**Kick-off: CNC plasma cutter for round pipe**

Small fabrication shops and welding schools still mark pipe joints with paper templates and grind them to fit. They need a machine that cuts square ends, mitres and saddles ready to weld. Expect 60 machines a year. Cost matters: this is a middle-priced product.

**Work**
- Round steel pipe, 40 to 200 mm across, in 6 m lengths of up to 200 kg; bare, galvanised or painted.
- Feed at 8 m/min, rotation at 40 rpm.
- Cut shape within 1 mm.
- No more than 400 mm wasted per length.
- Ten lengths a day, with five years before the main guides need replacing.

**Site**
- With a full length loaded, the machine fits in 7.5 m by 1.1 m. One end has 7 m of clear floor for loading and unloading. The buyer's roller stands carry pipe from 1 m beyond the machine.
- Under 750 kg without pipe, for the buyer's forklift.
- 220 V single phase, 800 W at most. Shop air at 0.6 MPa is available.
- Indoors, among sparks, metal dust and fume.

**The buyer's plasma set**
- Torch barrel 35 mm across, up to 3 kg.
- Cutting current up to 125 A, which must return safely from the pipe to the source.

**Use**
- The operator stands at the controls and sees the cut. People will lean on the controls with 300 N.
- There is an emergency stop within reach at each end. It must stop the drives and the arc and take the force off any powered clamp, and nothing may restart by itself.

**Our shop**
We are a welding and sheet-metal shop with small machine tools. No mill here takes a piece anywhere near 6 m, and the press brake folds 1.2 m at most. The volume doesn't pay for castings or press tools.

## Design

**What the pipe asks for**

A 200 kg pipe held at both ends puts about 1,000 N on each. The feed must also accelerate it. Pipe and carriage come to about 310 kg, so 1 m/s² takes 310 N. With drag I design for 400 N, and for 1,000 N in a jam. A 200 mm pipe of that weight has an inertia of about 2 kg m². 40 N m brings it to 40 rpm in about a quarter of a second.

Thin pipe is the opposite problem. A 40 x 3 pipe supported only at the ends of 6 m sags about 36 mm in the middle.

**Move the pipe, not the torch**

A torch carriage could travel along a pipe that only turns. That saves floor, but most cuts would then fall where the pipe sags and whips, and rests along the bed would need resetting for each diameter.

I keep the torch still in a portal and let a headstock feed and turn the pipe through it. Ball supports then stand 140 mm from every cut. The price is outgoing pipe in front, where the site has 7 m free.

**A straight track on a welded bed**

The bed is 6,055 mm long and welded from S235 tube, with uprights every 865 mm. Its top beams are 120 x 60 x 3. A front bearing's 1,050 N midway between uprights bends a beam by about 0.1 mm. Six M16 feet support it between the corner legs.

Welding pulls the bed out of true and we can't mill it. Each 20 mm supported round rail is therefore set straight in 3 mm of epoxy on its seat, then screwed down.

Six long ball bushings carry the carriage. The pipe alone loads each front one with about 710 N, and the carriage's weight brings that to an estimated 1,050 N. Against a rating of 1,760 N, life is 50 km x (1,760/1,050)³, or about 235 km.

**Feed drive**

A 25 mm screw held over 5.6 m would whip at about 220 rpm even with both ends clamped, yet with a 25 mm lead it must turn at 320. A module 2 rack has no such limit.

A 20-tooth pinion behind a 5:1 reducer moves 25.1 mm per motor turn, so 8 m/min is 318 rpm. 400 N needs 400 x 0.02 / 5 = 1.6 N m plus losses, from an 8.5 N m closed-loop stepper.

The rack seat follows the welded bed, so the drive swings and a spring holds the mesh. The spring's 230 N acts at twice the pinion's lever and gives 460 N at the teeth. In a jam the teeth part with 1,000 x tan 20° = 364 N, so they stay in mesh. The driver's current limit therefore caps the motor at 1,000 x 0.02 / 5 = 4 N m, as 8.5 N m gives over 2,000 N.

**Headstock and current return**

A 250 mm three-jaw chuck grips pipe up to 110 mm from outside and larger pipe from inside, on the jaws' steps. The C45 spindle is 60 mm with a 38 mm bore, in two tapered roller bearings. Pipe and chuck bend it with about 180 N m, or 10 MPa.

A second, identical motor and reducer drives a 2:1 toothed belt. 40 N m is 490 N of belt pull and 4 N m at the motor before losses.

Cutting current must not pass through the bearings. A solid bronze ring on the spindle's rear end turns against a 20 x 40 mm brush, at 125 A / 8 cm² = 16 A/cm². The brush stands on phenolic laminate. The ring also closes the bore against fume.

The stand sits on four hollow levelling screws and between four side screws, so the spindle is aligned to the rails without machining.

**Holding the pipe beside the cut**

The lower balls ride on a self-locking worm jack with 100 mm of travel. Pipe from 40 to 200 mm uses 85 of it. The upper balls come down on a 32 mm air cylinder. Its annular area is 691 mm², so 300 N needs 0.43 MPa. A threaded sleeve sets the stroke to the pipe.

**Finding a painted surface**

Electrical contact would fail on paint, so the torch slide only rests on its lift nut. When the nozzle touches the pipe, the nut runs on and a sensor reports it after 3 mm. Arc voltage controls the height from there.

Pipe sizes use 80 mm of the 130 mm lift. The Tr12 x 2 screw at about 27% efficiency turns the motor's 0.2 N m into 170 N, against the 150 N I allow. The lift's plates are 6061 aluminium and its ram is steel.

**How the pieces are made**

- Frame: tube and bar sawn, welded, drilled from templates and painted.
- Covers, trough and console: laser-cut DC01, folded and powder coated. Trough lengths stay under 1,020 mm for the brake.
- Spindle parts: turned C45, ground where bearings or seals run.
- Lift blocks: small milled pieces, drilled in jigs.
- Bought: rails, rack, motors, reducers, chuck, bearings, jack, cylinder and electrics.

**Cables, air and stopping**

Motor leads and the 25 mm² work lead run in separate lanes of a drag chain beside the bed. Fixed leads and the air hose run inside the bed, under saddles. A fan blows filtered air into the console.

Either stop button drops a self-holding relay. This cuts all three motors and the arc and vents the hold-down, until someone resets it.

The rear button stands 1 m above the floor, as on the bed's side it would be at 430 mm and the operator would have to stoop. Its post is a 25 mm square bar, welded to the rear left leg past the end of the hood's travel, and its lead is tied to the bar. A push of 300 N bends the bar with 300 x 0.54 = 162 N m, or about 60 MPa.

**Assembly and service**

1. Weld, drill and paint the bed; fit side panels and decks.
2. Bed the rails; fit rack, bearings and carriage with its feed drive.
3. Fit the headstock, align it on a test bar and add the belt drive.
4. Close the hood; fit jack, lift and upper guide.
5. Mount the console, trough and chain, set the feed motor's cap, then test the stops.

The hood's end panels come off separately. Slots in the motor mount release the belt, which comes off over the slip ring once the brush is unscrewed. Filter mats change from outside.

**Check against the brief**

- Pipe 40 to 200 mm, 6 m, 200 kg: met, with larger pipe gripped from inside. Jack and lift have the travel, and even if the lower balls carry all 200 kg and the hold-down, each 1.5 kN ball takes only about 1.2 kN.
- 8 m/min: the torque needed is small; to be tested.
- 40 rpm: to be tested. A 40 x 3 pipe that sags 24 mm whirls only at 9.55 x √(1.27 x 9.81 / 0.024) = 217 rpm, so at 40 rpm any bow in it grows by under 4%. The motor needs over 4 N m at 400 rpm, and a stepper loses torque with speed.
- Cut within 1 mm: to be tested.
- Waste: met for a square last cut, with about 340 mm left before the front limit switch is touched. Missed if the last cut is a 45° mitre on 200 mm pipe, which leaves up to 540 mm on the long side. Jaws 540 - 400 = 140 mm closer would run the pinion off the rack and leave no safe room before the pipe guide: will the buyer accept this waste?
- Five years: ten lengths a day is about 26 km a year, so the rail bearings last about nine years by calculation. Other wear is to be tested.
- Floor: met as drawn, about 6.6 m by 0.93 m with a pipe loaded, against 7.5 m by 1.1 m. The console's new place must keep within that. Up to 5.7 m of pipe can stand out in front.
- Mass: estimated at 650 kg; to be weighed.
- 220 V, 800 W: to be tested. The supplies' full 600 + 96 W would draw about 790 W from the mains at 88% efficiency, which leaves almost no margin.
- Air at 0.6 MPa: met, as the hold-down needs 0.43 MPa.
- Sparks, dust and fume: the carriage's drives and the electronics are covered, but the lift motor, rails and rack lie open. They need covers and wipers, which aren't in the model yet; then to be tested.
- Torch of 35 mm and 3 kg: met, as the clamp's sleeve is bored 35 mm and 3 kg is 30 N of the lift's 170 N. 125 A return: to be tested, both for brush heating and for stray current through the steel balls and the spindle bearings into the earthed frame. If any flows there, the balls and the headstock's stand must be insulated. Painted pipe must be bare where the jaws grip.
- Leaning with 300 N: this and the console's weight pull the worst bracket screw with about 1.6 kN where the console hangs now. The new arm needs its own sum; to be tested.
- Seeing the cut from the controls: partly missed. The screen's middle is about 1.41 m up, but straight in front of it the desk hides the cut. The operator must stand toward the portal's front, where the desk is still in reach. The console must move ahead of the portal until the cut shows past it, with its fan inlet moved to the end away from the arc; its place and arm have to be worked out.
- Stops at both ends: partly missed. Both buttons are within reach, but act through one relay and one contactor with no second channel. A safety relay with two-channel buttons and two monitored contactors must take over, in a larger console, as 168 - 138 = 30 mm of free rail is too short for them.
- Middle price: not costed; parts and hours have to be priced for 60 machines a year.

The weak spots:

- The torch clamp has no breakaway, so a sideways crash at full thrust overloads the lift. This stays open until a breakaway holder is drawn.
- A 40 x 3 pipe still sags 10 to 24 mm between chuck and guide, depending on how stiffly the jaws hold its end, which tilts it by up to 0.014 at the torch and shifts the cut by 20 x 0.014 = 0.3 mm. Turning it more slowly wouldn't lessen this, so the 1 mm test must include such pipe.
- Pipe is loaded endwise through the portal.
- The chain's upper run hangs free over as much as 2.7 m. Its maker's limit for this load has to be checked, and a support added if it is less.
- The spare outer seats on the upper guide take only small ball units with a short stud.

**Next**

The model below lacks these changes.

1. Draw and test the stops and the console's new place; both hold up release.
2. Put the question of waste to the buyer, also before release.
3. Draw the torch's breakaway and the missing covers and wipers by then too.

design.py (build123d, millimetres) builds the pieces and their assembly, and ends with product, the parts list, where each made piece names the folder of its shop programs. Its other words: bodies: what moves as one, the first standing still; joins: how the copies of a body hold; joints: a tree, each at 0 in the pose drawn; after: joints that move first; holds_by: the pair that keeps a setting, or hand, or load; stops: copies that meet at the end of a range; couples: gears, screws, belts and cables; followers: pushed along until they touch; springs: their two ends; cables: drawn only; order: each copy with the way it comes from, and how far; show: about six seconds of the product at work; comes_out: pulls right out; in_place: wound, tied or threaded where it sits; carries: the load of its use; yearly: how many are made in a year; spec: the ratings, loads, sizes and flows of such a product; drives: what moves each axis; tools: tool points with their payload; unit: two parts of one bought reducer or screw. Part 1 of 5:

FILE: design.py
"""CNC round-pipe cutter: a headstock on a six-metre bed feeds and turns the pipe through a fixed portal with the torch lift."""

from functools import cache
from itertools import pairwise
from math import acos, cos, degrees, pi, radians, sin, sqrt, tan

from build123d import *


X, Y, Z = Vector(1, 0, 0), Vector(0, 1, 0), Vector(0, 0, 1)
SIDES = (1, -1)

# Stock: sheet and plate gauges, flat bar, tube
GA20, GA18, GA16, GA14, GA11, GA10 = 0.91, 1.21, 1.52, 1.9, 3.04, 3.42
PL5, PL6, PL8, PL10, PL13 = 4.76, 6.35, 7.94, 9.53, 12.7
BAR6, BAR10, BAR13, BAR19, BAR25, BAR29, BAR38 = 6.35, 9.525, 12.7, 19.05, 25.4, 28.575, 38.1
TUBE_W, TUBE_H, TUBE_LOW = 120.65, 60.325, 82.55
WALL, TAPPED_WALL, TUBE_R, VENT = 3, 4, 6, 4.2
PITCH = {3: 0.5, 4: 0.7, 5: 0.8, 6: 1, 8: 1.25, 10: 1.5, 12: 1.75, 16: 2}
PRESS = 0.03  # interference of pressed rings
CLEAR = {3: 3.4, 4: 4.5, 5: 5.5, 6: 6.6, 8: 9, 10: 11, 12: 13.5}
RIVET_NUTS = {4: (6.1, 7.5, 4, 10), 6: (9.1, 10.5, 5, 13)}  # hole, countersunk head, thread from, to

# Bed
HALF, BAY, BAYS = 340, 865, 7
LENGTH = BAYS * BAY
BED_TOP, SILL = 460, 200
DECK_Z, BED_BOTTOM = BED_TOP - TUBE_H, SILL - TUBE_LOW
INNER, POST_X, SIDE_X = HALF - TUBE_W, HALF - TUBE_W / 2, HALF - TUBE_H / 2
BAY_H, BAY_Z = DECK_Z - SILL, (DECK_Z + SILL) / 2
END_YS = (TUBE_H / 2, LENGTH - TUBE_H / 2)
BAY_YS = [k * BAY for k in range(1, BAYS)]
STUB_YS, STUB_Z, STUB_W = BAY_YS[1::2], 50, 47.625  # levelling legs
PANEL_GAP, PANEL_RIM, PANEL_SCREW_X, PANEL_SCREW_ZS = 1, 28, 323, (-60, 20)
PANEL_HALF = (BAY - TUBE_W) / 2 - GA20  # room at each end for coats and the welds' pull; shims fill what is left of it
PANEL_SCREW_DEEP = HALF - PANEL_GAP - PANEL_SCREW_X
END_PANEL_HALF, END_PANEL_DEEP, END_SCREW_X, END_SCREW_ZS = 197, 20, 209, (-83, 0, 83)
DECK_START, DECK_RIM, DECK_ROW, DECK_SCREW_XS = 335, 20, 15, (-190, 0, 190)
TIE_YS = [371, *BAY_YS, LENGTH - 1.5 * TUBE_H]

# Portal
PORTAL_TOP, PLATE_BOTTOM, PLATE_HALF = 1200, 900, 232
CENTRING = 2  # slots let the ball pads be set this far to either side, onto the spindle's axis
POST_L = PORTAL_TOP - GA11 - BED_TOP
POST_Z, PLATE_BACK = BED_TOP + POST_L / 2, TUBE_H + PL10

# SBR20 rails and blocks; rack of module 2
RAIL_X, RAIL_Y, RAIL_L, RAIL_Z = 290, 140, 5880, BED_TOP + BAR10
RAIL_FOOT, RAIL_AXIS, BLOCK_TOP, BLOCK_L, BLOCK_HOLES = 5, 27, 23, 96, (35, 70)
RAIL_HOLES = [(s * 15, y) for y in range(85, RAIL_L, 300) for s in SIDES]
RAIL_W, RAIL_BEDDING = 45, BAR10 - BAR6
MODULE, PINION_TEETH, RACK_TEETH, RACKS, BACKLASH = 2, 20, 144, 6, 0.1
RACK_X, RACK_Y, RACK_H, RACK_L = 232, 520, 20, RACK_TEETH * pi * MODULE
RACK_HOLE_X, RACK_SEAT_DEPTH = 11.5, 7
RACK_HOLE_YS = [RACK_L * k / 8 for k in range(1, 8 * RACKS, 2)]
PINION_R, PINION_FACE, PINION_L, PINION_HUB = MODULE * PINION_TEETH / 2, 22, 36, 32
PINION_RISE = 3  # over the rack's seat, which follows the welded bed while the rails are set level
FEED_RANGE, TRIP = (-5240, 28), 30  # each end lies past its limit switch, whose lever can swing by TRIP degrees
BUFFER_X, BUFFER_H, BUFFER_YS = 240, 46, (405, 6013)
SWITCH_Z, SWITCH_YS, SWITCH_HOLES = BED_TOP - TUBE_H / 2, (425, 5714), [(-21, 10), (-77, -10)]
STOP_BOX_Z, STOP_BOX_HOLES, STOP_POST_ZS = 1000, (-42, 42), (310, 1050)  # second stop button, on a post past the end of the hood's travel

# Trough and drag chain
TROUGH_X, TROUGH_W, TROUGH_H, TROUGH_END = 465, 120, 50, 5930
TROUGH_SCREW_X, TROUGH_SCREW_Y = 419, 9
SPLICE_YS, SPLICE_HOLES = (447, 2447, 4447), range(-112, 113, 32)  # the outermost holes stay empty
TROUGH_SEAMS = sorted([0, *SPLICE_YS, BAY, *STUB_YS, TROUGH_END])  # seams on brackets keep each length within the brake's
TROUGH_PORT, TROUGH_PORT_D = (435, 2130), 40  # the fixed leads leave here, ahead of the chain
LANES = {"rear": (9, 130), "plasma": (5, 142), "work lead": (11, 180), "air": (8, 200)}  # width and place of each way over the floor ties
TIE_TOP, SADDLE_X, SADDLE_H = SILL - TUBE_LOW / 2 + TUBE_H / 2, 165, 14
BRACKET_YS = [END_YS[0], *BAY_YS, TROUGH_END - 30]
BRACKET_HALF, BRACKET_DROPS = 21, (22, 68)
CHAIN_X, CHAIN_W, CHAIN_H, CHAIN_BAR, CHAIN_PITCH, CHAIN_START = 470, 72, 38, 9, 50, 2380
CHAIN_HOLES = [(-20, 20), (20, 20)]
CHAIN_SEPARATORS = (-14, 12)  # they part work lead, motor cables and encoder cables

# Carriage; v is measured rearward from its front edge
HEAD_Y, HEAD_L, HOOD_H, AXIS_Z = 5660, 330, 263, 680
CARRIAGE_Z = RAIL_Z + RAIL_AXIS + BLOCK_TOP
AXIS_H = AXIS_Z - CARRIAGE_Z - PL13
BLOCK_SPOTS = [(s * RAIL_X, v) for v in (48, 146, 282) for s in SIDES]  # SBR20LUU, C 1760 N, C0 2740 N: the front ones take 1050 N with 1000 N on the chuck
CORNER_X, CORNER_VS = HALF - GA16 - BAR19 / 2, (GA16 + BAR19 / 2, HEAD_L - GA16 - BAR19 / 2)
FACE_SCREW_ZS, HOOD_SCREW_ZS, LUG_X, LUG_Z = range(25, 234, 52), (51, 207), 150, 13
HOOD_PORT, HOOD_PORT_D, HOOD_SLOT = (70, 48), 40, 90
ARM_V, ARM_W, ARM_XS, STRIKER_VS = 125, 80, (318, 378), (14, 296)
ARM_HOLES = [(x, v) for x in (329, 365) for v in (140, 190)]
CHAIN_RUN, CHAIN_R = HEAD_Y + ARM_V + ARM_W - CHAIN_START, (CARRIAGE_Z - PL8 - SILL - GA16 - 1) / 2

# NEMA 34 faces of motors and reducers
NEMA, NEMA_PITCH, NEMA_PILOT, MOTOR_L, MOTOR_FLANGE, REDUCER_L = 86, 69.6, 73, 118, 10, 75
MOTOR_SHAFT, OUTPUT_SHAFT, OUTPUT_KEY, KEY_TOP, KEY_PLAY = 14, 16, 5, 10, 0.3

# Sprung feed drive; it swings about a point on the rack's pitch line, so the thrust doesn't lift it out of mesh
PINION_X, PINION_V, SWING_ARM, SHOULDER_D, SHOULDER_L = RACK_X - PINION_R, 165, 70, 12, 10
PIVOT_FIT, SPRING_D, SPRING_WIRE = SHOULDER_D + 0.02, 16, 2.5
SPRING_X, SPRING_L, SPRING_DROP, ABUTMENT_X, SWING_PLAY = 164, 35, 25, 100, 2
SPRING_FREE = 45  # 230 N, or 460 N at the teeth, which part with 150 N at the rated thrust
SWING_RANGE = (-degrees(BACKLASH / (2 * tan(radians(20))) / SWING_ARM), degrees(SWING_PLAY / (2 * SWING_ARM)))  # from tight mesh to the slot's end
GUARD_BACK, GUARD_MOUTH, GUARD_HALF, GUARD_DROP, GUARD_WING = -24, 14, 26, 45, (38, 17)

# Spindle on two bearings 30212
BEARING_D, BEARING_OD, BEARING_T, BEARING_VS = 60, 110, 23.75, (45, 171)
BARREL_D, BARREL_BORE, BARREL_VS, CAP_T, CAP_PCD = 138, 95.25, (18, 198), 12, 124
SEAL_D, SEAL_OD, SEAL_T = 70, 90, 10
STAND_V, STAND_X, STAND_ROW, CHEEK_GAP = sum(BARREL_VS) / 2, 92, 45, 44
STAND_GAP, STAND_RIM, LEVELLER_D, LEVELLER_PITCH, LEVELLER_L, LEVELLER_KEY = 4, 19, 18, 1, 14, 12  # four hollow screws set the spindle's height and pitch
STAND_WASHER_D, STAND_WASHER_T = 28, 4  # DIN 6340: it spans the hollow screw and bears on the stand's base
ALIGN_L, ALIGN_Z = 30, STAND_GAP + PL13 / 2  # four screws in lugs set its side and yaw
ALIGN_X = STAND_X + STAND_RIM + 6
NOSE_V, NOSE_T, NOSE_PCD, SPINDLE_BORE, SPINDLE_END = -14, 12, 82, 38.1, 278
PULLEY_V, PULLEY_LS, PULLEY_TEETH, BELT_PITCH, BELT_W, BELT_SPAN = 236, (30, 38), (32, 64), 8, 20, 162.9  # HTD 720-8M-20
PULLEY_RIM = BELT_W + 3
LOCKNUT_V = PULLEY_V + PULLEY_RIM
HUB_V = LOCKNUT_V - PULLEY_LS[1]  # the spindle's pulley has its hub toward the bearings
KEY_L, KEY_W, KEY_H, KEY_DEPTH = 32, 18, 11, 7  # DIN 6885 A, for shafts of 58 to 65
KEY_V = HUB_V + 0.5 + KEY_L / 2
RELIEF_D, RELIEF_VS = 57, (LOCKNUT_V - 5, LOCKNUT_V - 1)
MOUNT_V, MOUNT_HALF, MOUNT_HOLES, BELT_SLACK, BELT_TAKE_UP = 222, 90, [(-53, -34), (70, -34)], 22, 5

# Return of the cutting current: a bronze slip ring on the spindle's bare end, and a brush that is insulated from the carriage, so that no path leads through the bearings
RING_D, RING_L, RING_PCD = 70, 26, 48.5
BRUSH_W, BRUSH_H, BRUSH_WALL = 20, 40, 2  # 125 A at 16 A/cm2
BRUSH_V, BRUSH_X, HOLDER_L, HOLDER_FLANGE, HOLDER_SOLID, CABLE_LUG_T, CABLE_LUG_L = SPINDLE_END + RING_L / 2, 99, 61, 8, 36, 3, 31
BRUSH_FOOT_XS, BRUSH_SCREW_ZS, INSULATOR_ZS = (24, 44), (-31, 31), (28, 58)
BRUSH_TERMINAL = (0, BRUSH_H / 2 + BRUSH_WALL, -22)
CABLE_LUG_TURN = 25  # the lug points the work lead past the spindle's pulley

# Chuck K11-250: recess 206 x 5, three M12 on 226
CHUCK_D, CHUCK_T, CHUCK_RECESS, CHUCK_PCD, CHUCK_V, SPIGOT_L, CHUCK_TURN = 250, 80, 206, 226, -32, 4, -15
PIPE_D, PIPE_WALL, PIPE_L = 108, 3, 5920
JAW_RANGE = [(d - PIPE_D) / 2 for d in (6, 110)]  # larger pipe is gripped from inside, on the jaws' steps

# Pipe guide
GUIDE_Y, BAR_W, BALL_X, BALL_D, BALL_H, PAD_SCREW_X = 120, 63.5, 18, 19, 23, 45
STUD_L, STUD_ROOM = 15, 12.5
BALL_DROP = sqrt(((PIPE_D + BALL_D) / 2) ** 2 - BALL_X**2)
LOWER_BAR_Z, UPPER_BAR_Z = AXIS_Z - BALL_DROP - BALL_H - PL8 - BAR10, 872
HOLD_STROKE = UPPER_BAR_Z - PL8 - BALL_H - BALL_DROP - AXIS_Z
STROKE_SPARE, ROD_PITCH = 40, 1.25  # the stop sleeve is run up so far for pipe of 40
ROD_X, ROD_L, BUSH_PCD, BUSH_FLANGE = 155, 310, 48, 6
SHELF_Z, PROP_X, SUPPORT_RANGE = 370, 105, (-55, 45)  # pipe of 200 lies at -47, of 40 at 38
JACK_H, JACK_FOOT, JACK_HOLES, WORM_X, WORM_Z, WHEEL_Y = 90, 12, (130, 56), 34, 42, 72
JACK_SCREW_END, JACK_LEAD, WORM_KEY, WORM_KEY_TOP = -35, 4, 4, 7.5
WHEEL_L, WHEEL_HUB, WHEEL_WINDOW, WHEEL_SCREW_Z, HANDLE_R = 26, 28, 18, 7, 30
SIDE_STOP_X, SIDE_STOP_HOLES = 122, [(50, -16), (50, 16)]
OUTER_PAD_X, OUTER_PAD_HOLES = 172, (-14, 14)
SLIDE_X, SLIDE_L, SLIDE_HOLES, SLIDE_H, SLIDE_PITCH = 256, 300, range(-120, 121, 60), 28, 26  # HGR15 and HGH15CA
SLIDE_BEDDING = 2
SLIDE_Y = TUBE_H + SLIDE_BEDDING
LINK_MID, LINK_SCREW_X = 38, 12

# Hold-down cylinder, 32 bore: M6 on 33 square
CYLINDER_Z, CYLINDER_L, CYLINDER_CAP, CYLINDER_BOSS, CYLINDER_PITCH = 965, 300, 28, 10, 33
TAIL_TOP, SLEEVE_TOP, COUPLER_L = 1509, 1490, 40
SLEEVE_SPAN = (CYLINDER_L + CYLINDER_BOSS + HOLD_STROKE, SLEEVE_TOP - CYLINDER_Z)
SLEEVE_RANGE = (-50, STROKE_SPARE)
SLEEVE_THREAD, SLEEVE_LOCK_Z = SLEEVE_SPAN[0] + 80, SLEEVE_SPAN[0] + 86  # run right up, it keeps 14 of thread and its lock screw on the rod
TAIL_THREAD = (SLEEVE_THREAD + SLEEVE_RANGE[0], TAIL_TOP - CYLINDER_Z)
FOOT_HOLES = (100, 125)
REGULATOR_X, REGULATOR_ZS = 89, (1078, 1099)
AIR_PORT, AIR_IN_X, DUMP_XS = (24, 10.5), 29.5, (-37, -11)  # from the regulator's lower screw

# Torch lift; y is measured from its screw
LIFT_Y, LIFT_Z, LIFT_H, LIFT_W, LIFT_STROKE = 34, 987, 190, 73, 130
LIFT_FRONT, LIFT_BACK, LIFT_END = -25, TUBE_H - PL8 - LIFT_Y, 9.5
LIFT_RAIL_X, LIFT_RAIL_Z, LIFT_RAIL_L, LIFT_RAIL_HOLES, LIFT_RAIL_FOOT = 24.5, LIFT_END + 0.5, 170, range(5, 170, 20), 3  # MGN9
LIFT_BLOCK_H, LIFT_BLOCK_MID, LIFT_BLOCK_HOLES, LIFT_BLOCK_TAP = 10, 20, (15, 16), 3.5  # MGN9H
SLIDER_W, SLIDER_H, SLIDER_FRONT, SLIDER_BODY, SLIDER_RIB, WING_T, WING_COUNTERBORE = 69.85, 37, -13, 45, 26, 5.5, 6.2
SENSOR_H, SENSOR_GAP = 4.5, 0.5  # the limit sensors see the slider's aluminium rib at a third of their range
SLIDER_Z, SLIDER_BACK, WING_BACK = LIFT_RAIL_Z + LIFT_STROKE, LIFT_BACK - SENSOR_H - SENSOR_GAP, LIFT_BACK - LIFT_BLOCK_H
WING_HOLES = [(s * LIFT_RAIL_X + t * LIFT_BLOCK_HOLES[0] / 2, LIFT_BLOCK_MID + u * LIFT_BLOCK_HOLES[1] / 2) for s in SIDES for t in SIDES for u in SIDES]
LIFT_BEARING_SEAT, LIFT_BEARING_W, LIFT_BEARING_RELIEF = 18.99, 6, 15  # bearing 626 in M7
LIFT_MOUNTS = [(s * 31.5, z) for s in SIDES for z in (63, 128)]
LIFT_END_X, COVER_SCREW_ZS, SENSOR_ZS = 15, (30, 163), (21, 166.5)
GEARHEAD_PCD, GEARHEAD_PILOT, LIFT_PLUG = 31, (12, 3), (27, -14)
COUPLING_D, COUPLING_L, COUPLING_SCREW_ZS, SHAFT_FLAT = 16, 20, (5, 13), 2.5
THRUST_T, END_FLOAT, COUPLING_SETTING = 1, 0.2, 1.5  # the coupling is slid up against a feeler and locked, so the screw's end float hangs on no length
COUPLING_Z = LIFT_H - GEARHEAD_PILOT[1] - END_FLOAT - THRUST_T - COUPLING_L
KEY_HOLE_D, KEY_HOLE_Z = 4.5, COUPLING_Z + COUPLING_SCREW_ZS[0] - SLIDER_Z
RAM_W, RAM_SCREW_X, RAM_SCREW_ZS, RAM_SPAN = 38.1, 13, (4.5, 33), (-31, LIFT_H - LIFT_END - 1)
CLAMP_Z, CLAMP_H, CLAMP_W, CLAMP_SCREW_X, CLAMP_GAP, CAP_DEEP = -24, 22, 62, 25, 1, 26
TORCH_Y, TORCH_D, SLEEVE_D, SLEEVE_SLIT = -20, 35, 41, 3.175  # machine torch barrel 35; the torch comes with the plasma source
SLEEVE_WAIST = (-0.3, CLAMP_H)
CLAMP_BACK = LIFT_Y + SLIDER_FRONT - BAR10 - TORCH_Y

# Floating head: the slider only rests on the nut. When the nozzle meets the pipe the nut runs on alone, and leaves the touch sensor after 3
FLOAT, NUT_D, NUT_L, NUT_PLAY = 7, 20, 16, 0.2
FLOAT_PIN_D, FLOAT_PIN_FIT, FLOAT_PIN_Z, KEYWAY_FLOOR = 4, 3.98, 10, 8
TOUCH_D, TOUCH_PITCH, TOUCH_L, TOUCH_Y, TOUCH_Z, TOUCH_GAP = 5, 0.5, 15, -2, 20.5, 0.3

# Console, from its lower front corner at the door
CONSOLE_AT, CONSOLE_D, CONSOLE_L, CONSOLE_H = Vector(127, 120, 1138), 198, 335, 372
DESK_OUT, DESK_TIP, DESK_KNEE = 343, 30, 132
CONSOLE_LINE = [(DESK_OUT, 0), (DESK_OUT, DESK_TIP), (CONSOLE_D, DESK_KNEE), (CONSOLE_D, CONSOLE_H), (0, CONSOLE_H)]
DESK = Plane((CONSOLE_D, 0, DESK_KNEE), x_dir=(DESK_OUT - CONSOLE_D, 0, DESK_TIP - DESK_KNEE), z_dir=(DESK_KNEE - DESK_TIP, 0, DESK_OUT - CONSOLE_D))
STOP_SPOT, TOGGLE_SPOTS = (50, 80), [(50, 135), (50, 215)]  # one toggle works the hold-down, the other resets the drives
DESK_PLATE, DESK_SCREWS = ((12, 160), (15, CONSOLE_L - 15)), [(s, y) for s in (22, 150) for y in (25, CONSOLE_L - 25)]
DESK_WINDOW, STUD_SPOT = (44, 180), (301, 14)
SCREEN = Plane((CONSOLE_D, CONSOLE_L / 2, 248), x_dir=Y, z_dir=X)
CONTROLLER, CONTROLLER_BODY, CONTROLLER_HOLES = (298, 202), (270, 174), (284, 188)
HEIGHT_UNIT_YS, HEIGHT_UNIT_HOLES, RECEIVER_SPOT = (15, 315), [(x, y) for x in (40, 100) for y in (50, 285)], (61, 410)
GUSSET_SPOTS, GUSSET_DROPS, GUSSET_HOLES = [(315, TUBE_H), (142, PLATE_BACK + BAR10)], (25, 97), (110, 260)
FLOOR_PORT, FLOOR_PORT_D = (134, 62), 56
SIDE_PORT, SIDE_PORT_D = (40, 330), 25
MAIN_SPOT, MAIN_D, MAIN_DEEP, MAIN_FLANGE, MAIN_HOLES = (210, 55), 48, 55, 4, (60, 60)
GASKET_W, GASKET_T, DOOR_GAP = 20, 3, 2
DOOR_SCREW_YS, DOOR_SCREW_ZS = (30, CONSOLE_L - 30), (GA10 + BAR19 / 2, CONSOLE_H - GA14 - BAR19 / 2)
FAN_SPOT, FAN_PITCH, FAN_BORE, OUTLET_SPOT, GLAND_SPOT = (50, 225), 71.5, 76, (120, 105), (80, 200)
FILTER_W, FILTER_FRAME_T, FILTER_ROOM = 84, 3, 9.5  # the fan blows filtered air in on the side away from the arc, and keeps the box under pressure
EARTH_SPOT, DOOR_BOND, CHASSIS_BOND, POST_BOND = (40, 290), (260, 200), (-135, -30), (270, 1060)  # earth points, bare of paint
PLUG_SPOT, PLUG_R = (453, 1030), 18  # the mains plug lies in the trough

# Chassis inside the console, seen from the door
CHASSIS_X, CHASSIS_Z, CHASSIS_W, CHASSIS_H, CHASSIS_ROW = 128, 187, 327, 324, 140
CHASSIS_COLUMN = CONSOLE_L / 2 - GA14 - BAR19 / 2
SUPPLY_SPOT, SUPPLY_HOLES = (28, 100), [(-112, 0), (112, 0)]
FILTER_SPOT, FILTER_HOLES = (-120, 100), [(0, -38), (0, 38)]
DRIVER_SPOTS, DRIVER_HOLES = [(115, -55), (52, -55)], [(0, -71), (0, 71)]
DIN_SPOT, DIN_HOLES = (-64, -108), [(-78, 0), (78, 0)]
BOARD_SPOT, BOARD, BOARD_HOLES, SPACER_L = (-55, -12), (100, 70), (90, 60), 10
BOARD_T, BOARD_R, BOARD_HOLE_D = 1.6, 2, 3.2
TERMINALS = {name: (12 * k - 30, -29) for k, name in enumerate(("coil", "stop", "rear stop", "reset", "valve", "supply"))} | {"fan": (-30, 29), "dump": (-18, 29), "cnc": (0, 29), "arc": (30, 29)}

# Cable entries: diameter and place of each way
WAYS = {
    "Hood grommet": {"work lead": (11, 11.5, 0), "feed motor": (6.5, 3, -11), "feed encoder": (4, -9.5, -8), "turn motor": (6.5, -2, 11), "turn encoder": (4, -13, 3)},
    "Trough grommet": {"work lead": (11, 8, 5), "plasma": (5, -6, -10), "rear": (5, -12, 0)},
    "Floor grommet": {"thick": (18, -11, -8), "thin": (15, 11, -4), "plasma": (5, 1, 16), "rear": (5, 13, 14), "lift": (5, -17, 8), "valve": (4, -11, 16), "earth": (3, 5, -20)},
    "Side grommet": {"lift": (5, -6, 0), "supply": (4, 0, -6), "control": (4, 0, 6), "arc voltage": (3, 6, 0)},
}

# Turned pieces: (diameter, from, to) outside, then inside
SPINDLE = (
    [(59.98, NOSE_V - 6, NOSE_V), (100, NOSE_V, NOSE_V + NOSE_T), (SEAL_D, NOSE_V + NOSE_T, BEARING_VS[0] - BEARING_T),
     (BEARING_D + 0.02, BEARING_VS[0] - BEARING_T, BEARING_VS[0]),  # k6 under the front cone
     (BEARING_D - 0.01, BEARING_VS[0], RELIEF_VS[0] + 1), (BEARING_D, RELIEF_VS[0] + 1, SPINDLE_END)],  # h6, so that the locknut can set the rear cone
    [(SPINDLE_BORE, NOSE_V - 6, SPINDLE_END)],
)
BARREL = ([(BARREL_D, *BARREL_VS)], [(BEARING_OD - PRESS, BARREL_VS[0], BEARING_VS[0]), (BARREL_BORE, *BEARING_VS), (BEARING_OD - PRESS, BEARING_VS[1], BARREL_VS[1])])
BEARING_CAP = ([(109.9, -3, 0), (BARREL_D, 0, CAP_T)], [(80, -3, CAP_T - SEAL_T), (SEAL_OD, CAP_T - SEAL_T, CAP_T)])
SPACER = ([(SEAL_D, BEARING_VS[1] + BEARING_T, HUB_V)], [(60.04, BEARING_VS[1] + BEARING_T, HUB_V)])
SLIP_RING = ([(SPINDLE_BORE - 0.4, -5, 0), (RING_D, 0, RING_L)], [])
BACK_PLATE = ([(205.97, CHUCK_V - SPIGOT_L, CHUCK_V), (CHUCK_D, CHUCK_V, NOSE_V)], [(BEARING_D, CHUCK_V - SPIGOT_L, NOSE_V)])
PINION = ([(2 * (PINION_R + MODULE), 0, PINION_FACE), (PINION_HUB, PINION_FACE, PINION_L)], [(OUTPUT_SHAFT, 0, PINION_L)])
GUIDE_BUSH = ([(34, -40, 0), (60, 0, BUSH_FLANGE)], [(25.5, -40, BUSH_FLANGE)])
HANDWHEEL = ([(WHEEL_HUB, 0, 14), (80, 14, WHEEL_L)], [(12, 0, WHEEL_L)])
TORCH_SLEEVE = ([(SLEEVE_D + 3, -2, CLAMP_H + 3)], [(TORCH_D, -2, CLAMP_H + 3)])
LEAD_IN = 0.5


# Features that many pieces share


def at(point, way=Z, x=None):
    """A place whose z axis points along way."""
    return Location(Plane(point, x_dir=x or (Y if abs(way.X) > 0.5 else X), z_dir=way))


def grid(wide, long, z=0, about=(0, 0)):
    return [(about[0] + s * wide / 2, about[1] + t * long / 2, z) for s in SIDES for t in SIDES]


def circle(pcd, count, z=0, start=0):
    return [(pcd / 2 * cos(a), pcd / 2 * sin(a), z) for a in (radians(start + 360 * k / count) for k in range(count))]


def shifted(points, by=(0, 0), z=0):
    return [(x + by[0], y + by[1], z) for x, y in points]


def block(xs, ys, zs, mode=Mode.ADD):
    """A box between limits; a single number is a width about zero."""
    spans = [sorted(v) if isinstance(v, tuple) else (-v / 2, v / 2) for v in (xs, ys, zs)]
    with Locations(tuple(low for low, _ in spans)):
        Box(*(high - low for low, high in spans), align=Align.MIN, mode=mode)


def bosses(d, points, way, length, mode=Mode.ADD):
    with Locations(*[at(p, way) for p in points]):
        Cylinder(d / 2, length, align=(Align.CENTER, Align.CENTER, Align.MIN), mode=mode)


def holes(d, points, way, depth):
    bosses(d, points, way, depth, Mode.SUBTRACT)


def disc(d, z0, z1, mode=Mode.ADD):
    bosses(d, [(0, 0, z0)], Z, z1 - z0, mode)


def bore(d, z0, z1):
    disc(d, z0, z1, Mode.SUBTRACT)


def cones(d, points, way, depth):
    with Locations(*[at(p, way) for p in points]):
        Cone(d / 2, 0, depth, align=(Align.CENTER, Align.CENTER, Align.MIN), mode=Mode.SUBTRACT)


def blind_taps(size, points, way, depth):
    """Tapped to depth, and drilled three pitches further."""
    core, drilled = round(size - PITCH[size], 1), depth + 3 * PITCH[size]
    holes(size, points, way, depth)
    holes(core, points, way, drilled)
    cones(core, [Vector(p) + way * drilled for p in points], way, 0.3 * core)


def countersunk(size, points, way, depth):
    """Clearance holes for ISO 10642 heads."""
    holes(CLEAR[size], points, way, depth)
    cones(2.24 * size, points, way, 1.12 * size)


def rivet_holes(size, points, way, depth):
    hole, head, _, _ = RIVET_NUTS[size]
    holes(hole, points, way, depth)
    cones(head, points, way, head / 2)


def hexagon(flats, z0, z1, mode=Mode.ADD):
    with BuildSketch(Plane.XY.offset(z0), mode=Mode.PRIVATE) as section:
        RegularPolygon(flats / 2, 6, major_radius=False)
    extrude(section.sketch, z1 - z0, mode=mode)


def plate(xs, ys, z0, z1, radius=3, mode=Mode.ADD):
    """A level plate with round corners."""
    (x0, x1), (y0, y1) = (v if isinstance(v, tuple) else (-v / 2, v / 2) for v in (xs, ys))
    with BuildSketch(Plane(((x0 + x1) / 2, (y0 + y1) / 2, z0)), mode=Mode.PRIVATE) as outline:
        RectangleRounded(x1 - x0, y1 - y0, radius)
    extrude(outline.sketch, z1 - z0, mode=mode)


def prism(plane, corners, length, radius=0, mode=Mode.ADD):
    with BuildSketch(plane, mode=Mode.PRIVATE) as outline:
        Polygon(*corners, align=None)
        if radius:
            fillet(outline.vertices(), radius)
    extrude(outline.sketch, length, dir=plane.z_dir, mode=mode)


def slots(length, width, points, way, depth, along=X):
    with BuildSketch(*[Plane(p, x_dir=along, z_dir=way) for p in points], mode=Mode.PRIVATE) as outline:
        SlotOverall(length, width)
    extrude(outline.sketch, depth, dir=way, mode=Mode.SUBTRACT)


def tube(wide, high, way, start, end, wall=WALL):
    with BuildSketch(Plane(at(way * start, way)), mode=Mode.PRIVATE) as section:
        RectangleRounded(wide, high, TUBE_R)
        RectangleRounded(wide - 2 * wall, high - 2 * wall, TUBE_R - wall, mode=Mode.SUBTRACT)
    extrude(section.sketch, end - start)


def bend_radius(thickness):
    return thickness if thickness < PL5 else 1.5 * thickness


def folded(plane, corners, thickness, length):
    """Bent sheet, centred on the plane: one of its faces runs through the corners, and the metal lies to their left."""
    line = [Vector(c) for c in corners]
    normals = [Z.cross(b - a).normalized() for a, b in pairwise(line)]
    mitres = [normals[0], *((m + n) / (1 + m.dot(n)) for m, n in pairwise(normals)), normals[-1]]
    other = [p + m * thickness for p, m in zip(line, mitres)]
    with BuildSketch(plane, mode=Mode.PRIVATE) as section:
        Polygon(*line, *other[::-1], align=None)
        for p, q, (m, n) in zip(line[1:], other[1:], pairwise(normals)):
            outside, inside = (p, q) if m.cross(n).Z > 0 else (q, p)
            fillet(section.vertices().sort_by_distance(outside)[0], bend_radius(thickness) + thickness)
            fillet(section.vertices().sort_by_distance(inside)[0], bend_radius(thickness))
    extrude(section.sketch, length / 2, both=True)


def stepped(steps, out):
    """(radius, z) along turned steps, with a lead-in on each corner that stands out; out is 1 on a shaft, -1 in a bore."""
    line = []
    for k, (d, z0, z1) in enumerate(steps):
        r, eased = d / 2, d / 2 - out * LEAD_IN
        first, last = (not 0 <= n < len(steps) or out * (d - steps[n][0]) > 4 * LEAD_IN for n in (k - 1, k + 1))
        line += [(eased, z0), (r, z0 + LEAD_IN)] if first else [(r, z0)]
        line += [(r, z1 - LEAD_IN), (eased, z1)] if last else [(r, z1)]
    return line


def spun(corners, mode=Mode.ADD):
    with BuildSketch(Plane.XZ, mode=Mode.PRIVATE) as section:
        Polygon(*corners, align=None)
    revolve(section.sketch, Axis.Z, mode=mode)


def turned(outside, inside):
    spun(stepped(outside, 1) + stepped(inside, -1)[::-1])


# Bed and portal: one weldment


def make_leg():
    with BuildPart() as leg:
        tube(TUBE_W, TUBE_H, Z, GA11, BED_TOP - GA11, TAPPED_WALL)
        holes(4, [(s * (PANEL_SCREW_X - POST_X), TUBE_H / 2, BAY_Z + z) for s in SIDES for z in PANEL_SCREW_ZS], -Y, TAPPED_WALL)
    return leg.part


def make_trough_leg():
    with BuildPart() as leg:
        add(make_leg())
        rivet_holes(6, [(TUBE_W / 2, 0, SILL - drop) for drop in BRACKET_DROPS], -X, TAPPED_WALL)
    return leg.part


def make_tube_cap():
    with BuildPart() as cap:
        plate(TUBE_W, TUBE_H, 0, GA11, TUBE_R)
    return cap.part


def cross_tube(high, half, wall=WALL):
    with BuildPart() as member:
        tube(TUBE_H, high, X, -half, half, wall)
        holes(VENT, [(half / 2, 0, -high / 2)], Z, wall)  # weld vent
    return member.part


def make_upper_cross_member():
    return cross_tube(TUBE_H, INNER)


def make_lower_cross_member():
    return cross_tube(TUBE_LOW, INNER)


def make_floor_tie():
    with BuildPart() as tie:
        add(cross_tube(TUBE_H, HALF - TUBE_H))
        rivet_holes(4, [(SADDLE_X, 0, TUBE_H / 2)], -Z, WALL)
    return tie.part


def make_deck_tie():
    with BuildPart() as tie:
        add(cross_tube(TUBE_H, HALF - TUBE_H, TAPPED_WALL))
        holes(4, [(x, s * DECK_ROW, TUBE_H / 2) for x in DECK_SCREW_XS for s in SIDES], -Z, TAPPED_WALL)
    return tie.part


def make_right_top_beam():
    with BuildPart() as beam:
        tube(TUBE_W, TUBE_H, Y, TUBE_H, LENGTH - TUBE_H)
        rivet_holes(4, [(TUBE_W / 2, SWITCH_YS[0] + y, z) for y, z in SWITCH_HOLES], -X, WALL)
    return beam.part


def make_left_top_beam():
    with BuildPart() as beam:
        tube(TUBE_W, TUBE_H, Y, TUBE_H, LENGTH - TUBE_H)
        rivet_holes(4, [(-TUBE_W / 2, SWITCH_YS[1] - y, z) for y, z in SWITCH_HOLES], X, WALL)
    return beam.part


def make_left_sill():
    with BuildPart() as sill:
        tube(TUBE_H, TUBE_LOW, Y, TUBE_H, LENGTH - TUBE_H)
        holes(VENT, [(0, BAY / 2, -TUBE_LOW / 2)], Z, WALL)
    return sill.part


def make_right_sill():
    with BuildPart() as sill:
        add(make_left_sill())
        rivet_holes(6, [(TUBE_H / 2, y, TUBE_LOW / 2 - drop) for y in BRACKET_YS[1:] for drop in BRACKET_DROPS], -X, WALL)
    return sill.part


def make_upright():
    with BuildPart() as upright:
        tube(TUBE_H, TUBE_W, Z, -BAY_H / 2, BAY_H / 2, TAPPED_WALL)
        holes(4, [(PANEL_SCREW_X - SIDE_X, -TUBE_W / 2, z) for z in PANEL_SCREW_ZS], Y, TUBE_W)
    return upright.part


def make_stub_leg():
    with BuildPart() as stub:
        tube(STUB_W, TUBE_W, Z, 0, BED_BOTTOM - STUB_Z)
    return stub.part


def make_foot_plate():
    with BuildPart() as foot:
        plate(TUBE_H, TUBE_W, -PL10, 0, TUBE_R)
        bore(16, -PL10, 0)
    return foot.part


def make_rail_seat():
    with BuildPart() as seat:
        block(50.8, (0, RAIL_L), (0, BAR6))
        holes(5, shifted(RAIL_HOLES), Z, BAR6)
    return seat.part


def make_rail_bedding():
    """No mill here takes the bed: each rail is set level and straight in epoxy, which takes up the welds' pull, and screwed tight once that is hard."""
    with BuildPart() as bedding:
        block(RAIL_W, (0, RAIL_L), (-RAIL_BEDDING, 0))
        holes(CLEAR[5], shifted(RAIL_HOLES), -Z, RAIL_BEDDING)
    return bedding.part


def make_rack_seat():
    with BuildPart() as seat:
        block(BAR19, (0, round(RACKS * RACK_L)), (0, BAR10))
        holes(6, [(0, y, 0) for y in RACK_HOLE_YS], Z, BAR10)
    return seat.part


def make_buffer_block():
    with BuildPart() as stop:
        block(BAR25, (-BAR38, 0), (0, BUFFER_H + 10))
        blind_taps(6, [(0, 0, BUFFER_H)], -Y, 14)
    return stop.part


def make_panel_strip():
    with BuildPart() as strip:
        block((-BAR19, 0), (0, BAR6), 190)
        holes(5, [(END_SCREW_X - INNER, 0, z) for z in END_SCREW_ZS], Y, BAR6)
    return strip.part


def make_left_post():
    with BuildPart() as post:
        tube(TUBE_W, TUBE_H, Z, -POST_L / 2, POST_L / 2, TAPPED_WALL)
        holes(4, [(POST_X - SLIDE_X, TUBE_H / 2, z) for z in SLIDE_HOLES], -Y, TAPPED_WALL)
    return post.part


def make_right_post():
    with BuildPart() as post:
        tube(TUBE_W, TUBE_H, Z, -POST_L / 2, POST_L / 2, TAPPED_WALL)
        holes(4, [(SLIDE_X - POST_X, TUBE_H / 2, z) for z in SLIDE_HOLES], -Y, TAPPED_WALL)
        rivet_holes(6, [(GUSSET_SPOTS[0][0] - POST_X, TUBE_H / 2, CONSOLE_AT.Z - drop - POST_Z) for drop in GUSSET_DROPS], -Y, TAPPED_WALL)
        holes(4, [(POST_BOND[0] - POST_X, TUBE_H / 2, POST_BOND[1] - POST_Z)], -Y, TAPPED_WALL)
    return post.part


def make_portal_plate():
    with BuildPart() as portal:
        block(2 * PLATE_HALF, (0, PL10), (0, PORTAL_TOP - PLATE_BOTTOM))
        for size, spots in (
            (6, [(0, z) for rise in FOOT_HOLES for z in (CYLINDER_Z + rise, CYLINDER_Z + CYLINDER_L - rise)]),
            (6, [(GUSSET_SPOTS[1][0], CONSOLE_AT.Z - drop) for drop in GUSSET_DROPS]),  # tapped in line with the bracket's pad
            (4, [(REGULATOR_X, z) for z in REGULATOR_ZS]),
            (CLEAR[6], [(s * 17, 956) for s in SIDES]),
            (CLEAR[6], [(x, LIFT_Z + z) for x, z in LIFT_MOUNTS]),  # wide for their M5 screws, to set the torch over the spindle's axis
        ):
            holes(size, [(x, 0, z - PLATE_BOTTOM) for x, z in spots], Y, PL10)
        slots(23, 12, [(s * 18, 0, 39) for s in SIDES], Y, PL10)  # open, like the two holes over them
    return portal.part


def make_bracket_pad():
    with BuildPart() as pad:
        block((-BAR10, 0), 44.45, (-sum(GUSSET_DROPS), 0))  # behind the portal plate
        holes(6, [(0, 0, -drop) for drop in GUSSET_DROPS], -X, BAR10)
    return pad.part


def make_shelf_prop():
    with BuildPart() as prop:
        block(BAR25, BAR25, (TIE_TOP, SHELF_Z - PL10))  # takes the pipe's weight down to a floor tie
    return prop.part


def make_stop_post():
    with BuildPart() as post:
        block(BAR25, (-BAR25, 0), STOP_POST_ZS)
        blind_taps(4, [(0, 0, STOP_BOX_Z + z) for z in STOP_BOX_HOLES], -Y, 14)
    return post.part


def make_jack_shelf():
    with BuildPart() as shelf:
        block(2 * POST_X, (TUBE_H - GUIDE_Y, 60), (-PL10, 0))
        bore(38, -PL10, 0)
        holes(8, grid(*JACK_HOLES), -Z, PL10)
        for side in SIDES:
            holes(34.5, [(side * ROD_X, 0, 0)], -Z, PL10)
            holes(5, [Vector(p) + X * side * ROD_X for p in circle(BUSH_PCD, 3, start=90)], -Z, PL10)
    return shelf.part


# Panels, deck and trough


def make_side_panel():
    """A pan with its face on z = 0; it is screwed to the uprights from inside."""
    long, high, bend = PANEL_HALF, BAY_H / 2 - PANEL_GAP, 2 * GA16
    with BuildPart() as panel:
        folded(Plane.XZ, [(-long, PANEL_RIM), (-long, 0), (long, 0), (long, PANEL_RIM)], GA16, 2 * (high - bend))
        folded(Plane.YZ, [(-high, PANEL_RIM), (-high, 0), (high, 0), (high, PANEL_RIM)], GA16, 2 * (long - bend))
        holes(CLEAR[5], [(-long, y, PANEL_SCREW_DEEP) for y in PANEL_SCREW_ZS], X, 2 * long)
    return panel.part


def make_panel_shim():
    with BuildPart() as shim:
        plate((PANEL_SCREW_ZS[0] - 15, PANEL_SCREW_ZS[1] + 15), 20, 0, GA20)
        holes(CLEAR[6], [(x, 0, 0) for x in PANEL_SCREW_ZS], Z, GA20)
    return shim.part


def make_end_panel():
    edge, half, deep = INNER - PANEL_GAP, END_PANEL_HALF, END_PANEL_DEEP
    with BuildPart() as panel:
        folded(Plane.XZ, [(-edge, deep), (-half, deep), (-half, 0), (half, 0), (half, deep), (edge, deep)], GA16, BAY_H - 4 * PANEL_GAP)
        holes(CLEAR[6], [(s * END_SCREW_X, y, deep) for s in SIDES for y in END_SCREW_ZS], Z, GA16)
    return panel.part


def deck(span, ahead, behind, rows, lip=False):
    """A sheet over two ties, span apart, with its sides folded down between them."""
    half, bend = INNER - PANEL_GAP, 2 * GA16
    with BuildPart() as sheet:
        block(2 * (half - bend), (-ahead + lip * bend, span + behind), (0, GA16))
        folded(Plane.XZ.offset(-span / 2), [(half, -DECK_RIM), (half, GA16), (-half, GA16), (-half, -DECK_RIM)], GA16, span - TUBE_H - 20)
        if lip:
            folded(Plane.YZ, [(0, GA16), (-ahead, GA16), (-ahead, -DECK_RIM)], GA16, 2 * (half - bend))
        holes(CLEAR[5], [(x, y, 0) for x in DECK_SCREW_XS for y in rows], Z, GA16)
    return sheet.part


def make_front_deck():
    span = TIE_YS[1] - TIE_YS[0]
    return deck(span, TIE_YS[0] - DECK_START, -PANEL_GAP, (-DECK_ROW, span - DECK_ROW), lip=True)


def make_deck():
    return deck(BAY, -PANEL_GAP, -PANEL_GAP, (DECK_ROW, BAY - DECK_ROW))


def make_rear_deck():
    span = TIE_YS[-1] - TIE_YS[-2]
    return deck(span, -PANEL_GAP, TUBE_H / 2 - 6, (DECK_ROW, span - DECK_ROW))


def gusset(reach, high, window, drops, side):
    """A windowed web with a flange for the wall (x = 0) and one on top (z = 0)."""
    bend, web = 2 * GA11, side * BRACKET_HALF
    with BuildPart() as bracket:
        outline = [(bend, -bend), (bend, -high), (24, -high), (reach, -20), (reach, -bend)]
        prism(Plane.XZ.offset(-web), outline, side * GA11)
        prism(Plane.XZ.offset(-web), window, side * GA11, 5, Mode.SUBTRACT)
        folded(Plane.YZ.offset((reach + bend) / 2), [(web, -2 * bend), (web, 0), (-web, 0)][::side], GA11, reach - bend)
        folded(Plane.XY.offset(-(high + bend) / 2), [(2 * bend, web), (0, web), (0, -web)][::side], GA11, high - bend)
        holes(CLEAR[6], [(0, 0, -drop) for drop in drops], X, GA11)
    return bracket.part


def make_trough_bracket():
    with BuildPart() as bracket:
        add(gusset(200, 106, [(30, -24), (30, -70), (130, -24)], BRACKET_DROPS, 1))
        rivet_holes(4, [(TROUGH_SCREW_X - HALF, s * TROUGH_SCREW_Y, 0) for s in SIDES], -Z, GA11)
    return bracket.part


def make_console_bracket():
    with BuildPart() as bracket:
        add(gusset(300, 118, [(32, -24), (32, -92), (225, -24)], GUSSET_DROPS, -1))
        holes(CLEAR[6], [(x, 0, 0) for x in GUSSET_HOLES], -Z, GA11)
    return bracket.part


TROUGH_SCREW_YS = [BRACKET_YS[0] + TROUGH_SCREW_Y, *(y + s * TROUGH_SCREW_Y for y in BAY_YS for s in SIDES), BRACKET_YS[-1] - TROUGH_SCREW_Y]


def trough(number):
    """A length of the trough, counted from the portal."""
    start, end = TROUGH_SEAMS[number : number + 2]
    half, length = TROUGH_W / 2, end - start
    with BuildPart() as tray:
        folded(Plane.XZ.offset(-length / 2), [(-half, TROUGH_H), (-half, 0), (half, 0), (half, TROUGH_H)], GA16, length - 0.5)
        holes(CLEAR[5], [(TROUGH_SCREW_X - TROUGH_X, y - start, 0) for y in TROUGH_SCREW_YS if start < y < end], Z, GA16)
        for seam in {start, end}.intersection(SPLICE_YS):
            holes(CLEAR[6], [(-half, seam + y - start, TROUGH_H / 2) for y in SPLICE_HOLES], X, TROUGH_W)
        if start < CHAIN_START < end:
            holes(CLEAR[6], shifted(CHAIN_HOLES, (CHAIN_X - TROUGH_X, CHAIN_START - start)), Z, GA16)
            holes(TROUGH_PORT_D, shifted([TROUGH_PORT], (-TROUGH_X, -start)), Z, GA16)
    return tray.part


def make_trough_nose():
    return trough(0)


def make_trough_neck():
    return trough(1)


def make_trough():
    return trough(2)


def make_anchor_trough():
    return trough(3)


def make_middle_trough():
    return trough(4)


def make_rear_trough():
    return trough(5)


def make_short_trough():
    return trough(6)


def make_trough_tail():
    return trough(7)


def make_splice_plate():
    with BuildPart() as splice:
        plate(260, 36, 0, GA16)
        holes(CLEAR[6], [(y, 0, 0) for y in SPLICE_HOLES], Z, GA16)
    return splice.part


# Carriage and feed drive


def make_carriage_plate():
    with BuildPart() as carriage:
        block(2 * HALF, (0, HEAD_L), (0, PL13))
        plate(2 * HALF + 90, (0, 30), 0, PL13, 8)  # its ears trip the limit switches
        plate(ARM_XS, (ARM_V, ARM_V + ARM_W), 0, PL13, 8)
        plate((PINION_X - 48, PINION_X + 48), (PINION_V - 48, PINION_V + 48), 0, PL13, 6, Mode.SUBTRACT)
        holes(CLEAR[6], [p for spot in BLOCK_SPOTS for p in grid(*BLOCK_HOLES, about=spot)] + shifted(ARM_HOLES), Z, PL13)
        holes(10, grid(2 * STAND_X, 2 * STAND_ROW, about=(0, STAND_V)) + [(RACK_X, PINION_V + s * SWING_ARM, 0) for s in SIDES], Z, PL13)
        holes(8, shifted(MOUNT_HOLES, (-BELT_SPAN, MOUNT_V)), Z, PL13)
        holes(6, [(BRUSH_X + BAR13 + x, BRUSH_V, 0) for x in BRUSH_FOOT_XS], Z, PL13)
    return carriage.part


def make_corner_post():
    with BuildPart() as post:
        block(BAR19, BAR19, (0, HOOD_H - 8))
        holes(6, [(0, -BAR19 / 2, z) for z in FACE_SCREW_ZS], Y, BAR19)
        holes(6, [(-BAR19 / 2, 0, z) for z in HOOD_SCREW_ZS], X, BAR19)
    return post.part


def make_panel_lug():
    with BuildPart() as lug:
        block(BAR19, BAR19, (0, 2 * LUG_Z))
        holes(6, [(0, -BAR19 / 2, LUG_Z)], Y, BAR19)
    return lug.part


def make_slot_guard():
    with BuildPart() as guard:
        block(HOOD_SLOT + 20, (0, GA11), (0, 98))  # shuts the hood's slot under the spindle
    return guard.part


def make_striker():
    with BuildPart() as striker:
        block(BAR25, BAR19, (-24, 0))  # meets the buffer
    return striker.part


def make_spring_abutment():
    with BuildPart() as abutment:
        block((0, BAR13), BAR25, (-SPRING_DROP - 14, 0))
        holes(8, [(0, 0, -SPRING_DROP)], X, BAR13)
    return abutment.part


def make_swing_plate():
    with BuildPart() as swing:
        plate((SPRING_X - PINION_X - 8, 48), 2 * SWING_ARM + 44, 0, PL10, 8)
        bore(NEMA_PILOT + 0.2, 0, PL10)
        holes(CLEAR[6], grid(NEMA_PITCH, NEMA_PITCH), Z, PL10)
        holes(PIVOT_FIT, [(PINION_R, -SWING_ARM, 0)], Z, PL10)
        slots(SHOULDER_D + 2 * SWING_PLAY, SHOULDER_D + 0.8, [(PINION_R, SWING_ARM, 0)], Z, PL10)  # the pinion follows the rack by 1 either way
    return swing.part


def make_pinion_guard():
    bend, back, floor = 2 * GA16, GUARD_BACK - GA16, GA16 - GUARD_DROP
    with BuildPart() as guard:
        folded(Plane.XZ, [(GUARD_MOUTH, floor), (GUARD_BACK, floor), (GUARD_BACK, 0), (-NEMA / 2, 0)], GA16, 2 * (GUARD_HALF - bend))
        folded(Plane.XY.offset(-GUARD_DROP / 2), [(GUARD_MOUTH, GUARD_HALF), (back, GUARD_HALF), (back, -GUARD_HALF), (GUARD_MOUTH, -GUARD_HALF)], GA16, GUARD_DROP - 2 * bend)
        for side in SIDES:  # wings over the rack
            block((0, GUARD_WING[0]), (side * GUARD_HALF, side * (GUARD_HALF - GA16)), (-GUARD_WING[1], -bend))
        plate((-NEMA / 2, GUARD_BACK - bend - 1), NEMA, -GA16, 0)
        holes(CLEAR[6], [(-NEMA_PITCH / 2, s * NEMA_PITCH / 2, 0) for s in SIDES], -Z, GA16)
    return guard.part


def make_spring_lug():
    with BuildPart() as lug:
        block((0, BAR13), BAR25, (-SPRING_DROP - 14, -SHOULDER_L))
        holes(10.5, [(0, 0, -SPRING_DROP)], X, BAR13)
    return lug.part


def make_mesh_spring():
    with BuildPart() as spring:
        disc(SPRING_D, 0, SPRING_L)
        bore(SPRING_D - 2 * SPRING_WIRE, 0, SPRING_L)
    return spring.part


def make_pinion():
    base, tip, root = PINION_R * cos(radians(20)), PINION_R + MODULE, PINION_R - 1.25 * MODULE

    def flank(r, side):
        """A point of the gap's involute flank."""
        roll = acos(min(base / r, 1))
        angle = (pi * MODULE / 2 + BACKLASH) / (2 * PINION_R) + tan(roll) - roll - tan(radians(20)) + radians(20)
        return r * cos(angle), side * r * sin(angle)

    radii = [base + (tip + 0.5 - base) * (k / 5) ** 1.5 for k in range(6)]
    with BuildSketch() as gap:
        with BuildLine():
            for side in SIDES:
                Spline(*[flank(r, side) for r in radii])
            Polyline(flank(base, 1), flank(root, 1), flank(root, -1), flank(base, -1))
            Line(flank(radii[-1], 1), flank(radii[-1], -1))
        make_face()
    with BuildPart() as pinion:
        turned(*PINION)
        with BuildSketch(), PolarLocations(0, PINION_TEETH, 180 / PINION_TEETH):
            add(gap.sketch)
        extrude(amount=PINION_FACE, mode=Mode.SUBTRACT)
        block((0, KEY_TOP + KEY_PLAY), OUTPUT_KEY, (0, PINION_L), Mode.SUBTRACT)  # DIN 6885 keyway
        holes(5, [(0, 0, (PINION_FACE + PINION_L) / 2)], X, PINION_HUB)
    return pinion.part

def make_chain_arm():
    with BuildPart() as arm:
        plate((ARM_XS[0], CHAIN_X + CHAIN_W / 2 + 6), (ARM_V, ARM_V + ARM_W), -PL8, 0, 5)
        holes(6, shifted(ARM_HOLES), -Z, PL8)
        holes(CLEAR[6], shifted(CHAIN_HOLES, (CHAIN_X, ARM_V)), -Z, PL8)
    return arm.part


def make_hood():
    with BuildPart() as hood:
        folded(Plane.XZ.offset(-HEAD_L / 2), [(HALF, 0), (HALF, HOOD_H), (-HALF, HOOD_H), (-HALF, 0)], GA16, HEAD_L - 2 * GA16 - 0.6)
        holes(CLEAR[6], [(-HALF, v, z) for v in CORNER_VS for z in HOOD_SCREW_ZS], X, 2 * HALF)
        holes(HOOD_PORT_D, [(HALF, *HOOD_PORT)], -X, GA16)
    return hood.part


def hood_panel():
    with BuildPart() as panel:
        plate(2 * HALF, (0, HOOD_H), -GA16, 0)
        holes(CLEAR[6], [(s * CORNER_X, z, 0) for s in SIDES for z in FACE_SCREW_ZS], -Z, GA16)
    return panel.part


def make_hood_front():
    with BuildPart() as panel:
        add(hood_panel())
        slots(2 * AXIS_H + HOOD_SLOT, HOOD_SLOT, [(0, 0, 0)], -Z, GA16, Y)  # it drops over the spindle
        holes(CLEAR[6], [(s * LUG_X, LUG_Z, 0) for s in SIDES], -Z, GA16)
    return panel.part


def make_hood_back():
    with BuildPart() as panel:
        add(hood_panel())
        slots(120, 6, [(s * 190, z, 0) for s in SIDES for z in range(90, 211, 24)], -Z, GA16)  # vents
    return panel.part


# Spindle


def make_stand_base():
    with BuildPart() as base:
        plate(2 * (STAND_X + STAND_RIM), 2 * (STAND_ROW + STAND_RIM), 0, PL13, 6)
        holes(LEVELLER_D, grid(2 * STAND_X, 2 * STAND_ROW), Z, PL13)  # M18 x 1
    return base.part


def make_aligning_lug():
    with BuildPart() as lug:
        block((0, BAR13), BAR19, (0, 22))
        holes(8, [(0, 0, ALIGN_Z)], X, BAR13)
    return lug.part


def make_stand_cheek():
    with BuildPart() as cheek:
        block(152, (STAND_GAP + PL13 - AXIS_H, -25), PL13)
        bore(BARREL_D, -PL13, PL13)
    return cheek.part


def make_barrel():
    with BuildPart() as barrel:
        turned(*BARREL)
        for v, way in zip(BARREL_VS, (Z, -Z)):
            blind_taps(6, circle(CAP_PCD, 4, v, 45), way, 11)
    return barrel.part


def make_bearing_cap():
    with BuildPart() as cap:
        turned(*BEARING_CAP)
        holes(CLEAR[6], circle(CAP_PCD, 4, start=45), Z, CAP_T)
    return cap.part


def make_spindle():
    with BuildPart() as spindle:
        turned(*SPINDLE)
        spun([(RELIEF_D / 2, v) for v in RELIEF_VS] + [(BEARING_D, v) for v in RELIEF_VS[::-1]], Mode.SUBTRACT)  # relief of the M60 x 2 thread
        holes(8, circle(NOSE_PCD, 6, NOSE_V), Z, NOSE_T)
        slots(KEY_L, KEY_W, [(BEARING_D / 2, 0, KEY_V)], -X, KEY_DEPTH, Z)
        blind_taps(4, circle(RING_PCD, 4, SPINDLE_END, 45), -Z, 11)
    return spindle.part


def make_slip_ring():
    """It is solid, and so shuts the spindle's bore against the sparks and fume that come down the pipe."""
    line = stepped(SLIP_RING[0], 1)
    with BuildPart() as slip:
        spun([(0, line[0][1]), *line, (0, RING_L)])
        holes(CLEAR[4], circle(RING_PCD, 4, start=45), Z, RING_L)
    return slip.part


def make_spacer():
    with BuildPart() as spacer:
        turned(*SPACER)
    return spacer.part


def make_back_plate():
    with BuildPart() as back:
        turned(*BACK_PLATE)
        countersunk(8, circle(NOSE_PCD, 6, CHUCK_V - SPIGOT_L), Z, NOSE_V - CHUCK_V + SPIGOT_L)
        holes(CLEAR[12], circle(CHUCK_PCD, 3, CHUCK_V, 60), Z, NOSE_V - CHUCK_V)
    return back.part


def make_motor_mount():
    top = AXIS_H + 48
    with BuildPart() as mount:
        folded(Plane.YZ, [(-47, 0), (PL6, 0), (PL6, top)], PL6, 2 * MOUNT_HALF)
        for side in SIDES:
            prism(Plane.XZ, [(side * MOUNT_HALF, 60), (side * MOUNT_HALF, top), (side * 48, top)], -PL6, mode=Mode.SUBTRACT)
        holes(NEMA_PILOT + 0.2, [(0, 0, AXIS_H)], Y, PL6)
        holes(CLEAR[6], [(x, 0, AXIS_H + z) for x, z, _ in grid(NEMA_PITCH, NEMA_PITCH)], Y, PL6)
        slots(CLEAR[8] + BELT_SLACK + BELT_TAKE_UP, CLEAR[8], shifted(MOUNT_HOLES, ((BELT_TAKE_UP - BELT_SLACK) / 2, 0)), Z, PL6)  # to fit and tighten the belt
    return mount.part


def make_brush_bracket():
    with BuildPart() as bracket:
        folded(Plane.XZ, [(0, INSULATOR_ZS[1] + 12), (0, 0), (BRUSH_FOOT_XS[1] + 10, 0)], PL5, 40)
        holes(6, [(0, 0, z) for z in INSULATOR_ZS], X, PL5)
        holes(CLEAR[6], [(x, 0, 0) for x in BRUSH_FOOT_XS], Z, PL5)
    return bracket.part


def make_brush_insulator():
    with BuildPart() as strip:
        block((-BAR13, 0), BAR38, (INSULATOR_ZS[0] - 14, AXIS_H + BRUSH_H + 2))
        holes(CLEAR[6], [(0, 0, z) for z in INSULATOR_ZS], -X, BAR13)
        holes(CLEAR[5], [(0, 0, AXIS_H + z) for z in BRUSH_SCREW_ZS], -X, BAR13)
    return strip.part


# Pipe guide


def make_lower_bar():
    with BuildPart() as bar:
        block(384, BAR_W, (0, BAR10))
        holes(STUD_ROOM, [(s * BALL_X, 0, 0) for s in SIDES], Z, BAR10)
        countersunk(8, [(x, 0, BAR10) for x in (-ROD_X, 0, ROD_X)], -Z, BAR10)
        holes(6, [(s * PAD_SCREW_X, 0, 0) for s in SIDES] + [(s * (SIDE_STOP_X + x), y, 0) for s in SIDES for x, y in SIDE_STOP_HOLES], Z, BAR10)
    return bar.part


def make_upper_bar():
    with BuildPart() as bar:
        block(2 * SLIDE_X + 46, BAR_W, (0, BAR10))
        bore(10, 0, BAR10)  # M10 x 1.25
        holes(STUD_ROOM, [(s * BALL_X, 0, 0) for s in SIDES], Z, BAR10)
        holes(6, [(s * x, 0, 0) for s in SIDES for x in (PAD_SCREW_X, *(OUTER_PAD_X + h for h in OUTER_PAD_HOLES))], Z, BAR10)
        holes(CLEAR[6], [(s * SLIDE_X + t * LINK_SCREW_X, SLIDE_Y + SLIDE_H + BAR25 / 2 - GUIDE_Y, 0) for s in SIDES for t in SIDES], Z, BAR10)
    return bar.part


def make_ball_pad():
    with BuildPart() as pad:
        plate(2 * PAD_SCREW_X + 22, 50, 0, PL8)
        holes(8, [(s * BALL_X, 0, 0) for s in SIDES], Z, PL8)
        slots(CLEAR[6] + 2 * CENTRING, CLEAR[6], [(s * PAD_SCREW_X, 0, 0) for s in SIDES], Z, PL8)
        bore(CLEAR[10] + 2 * CENTRING, 0, PL8)
    return pad.part
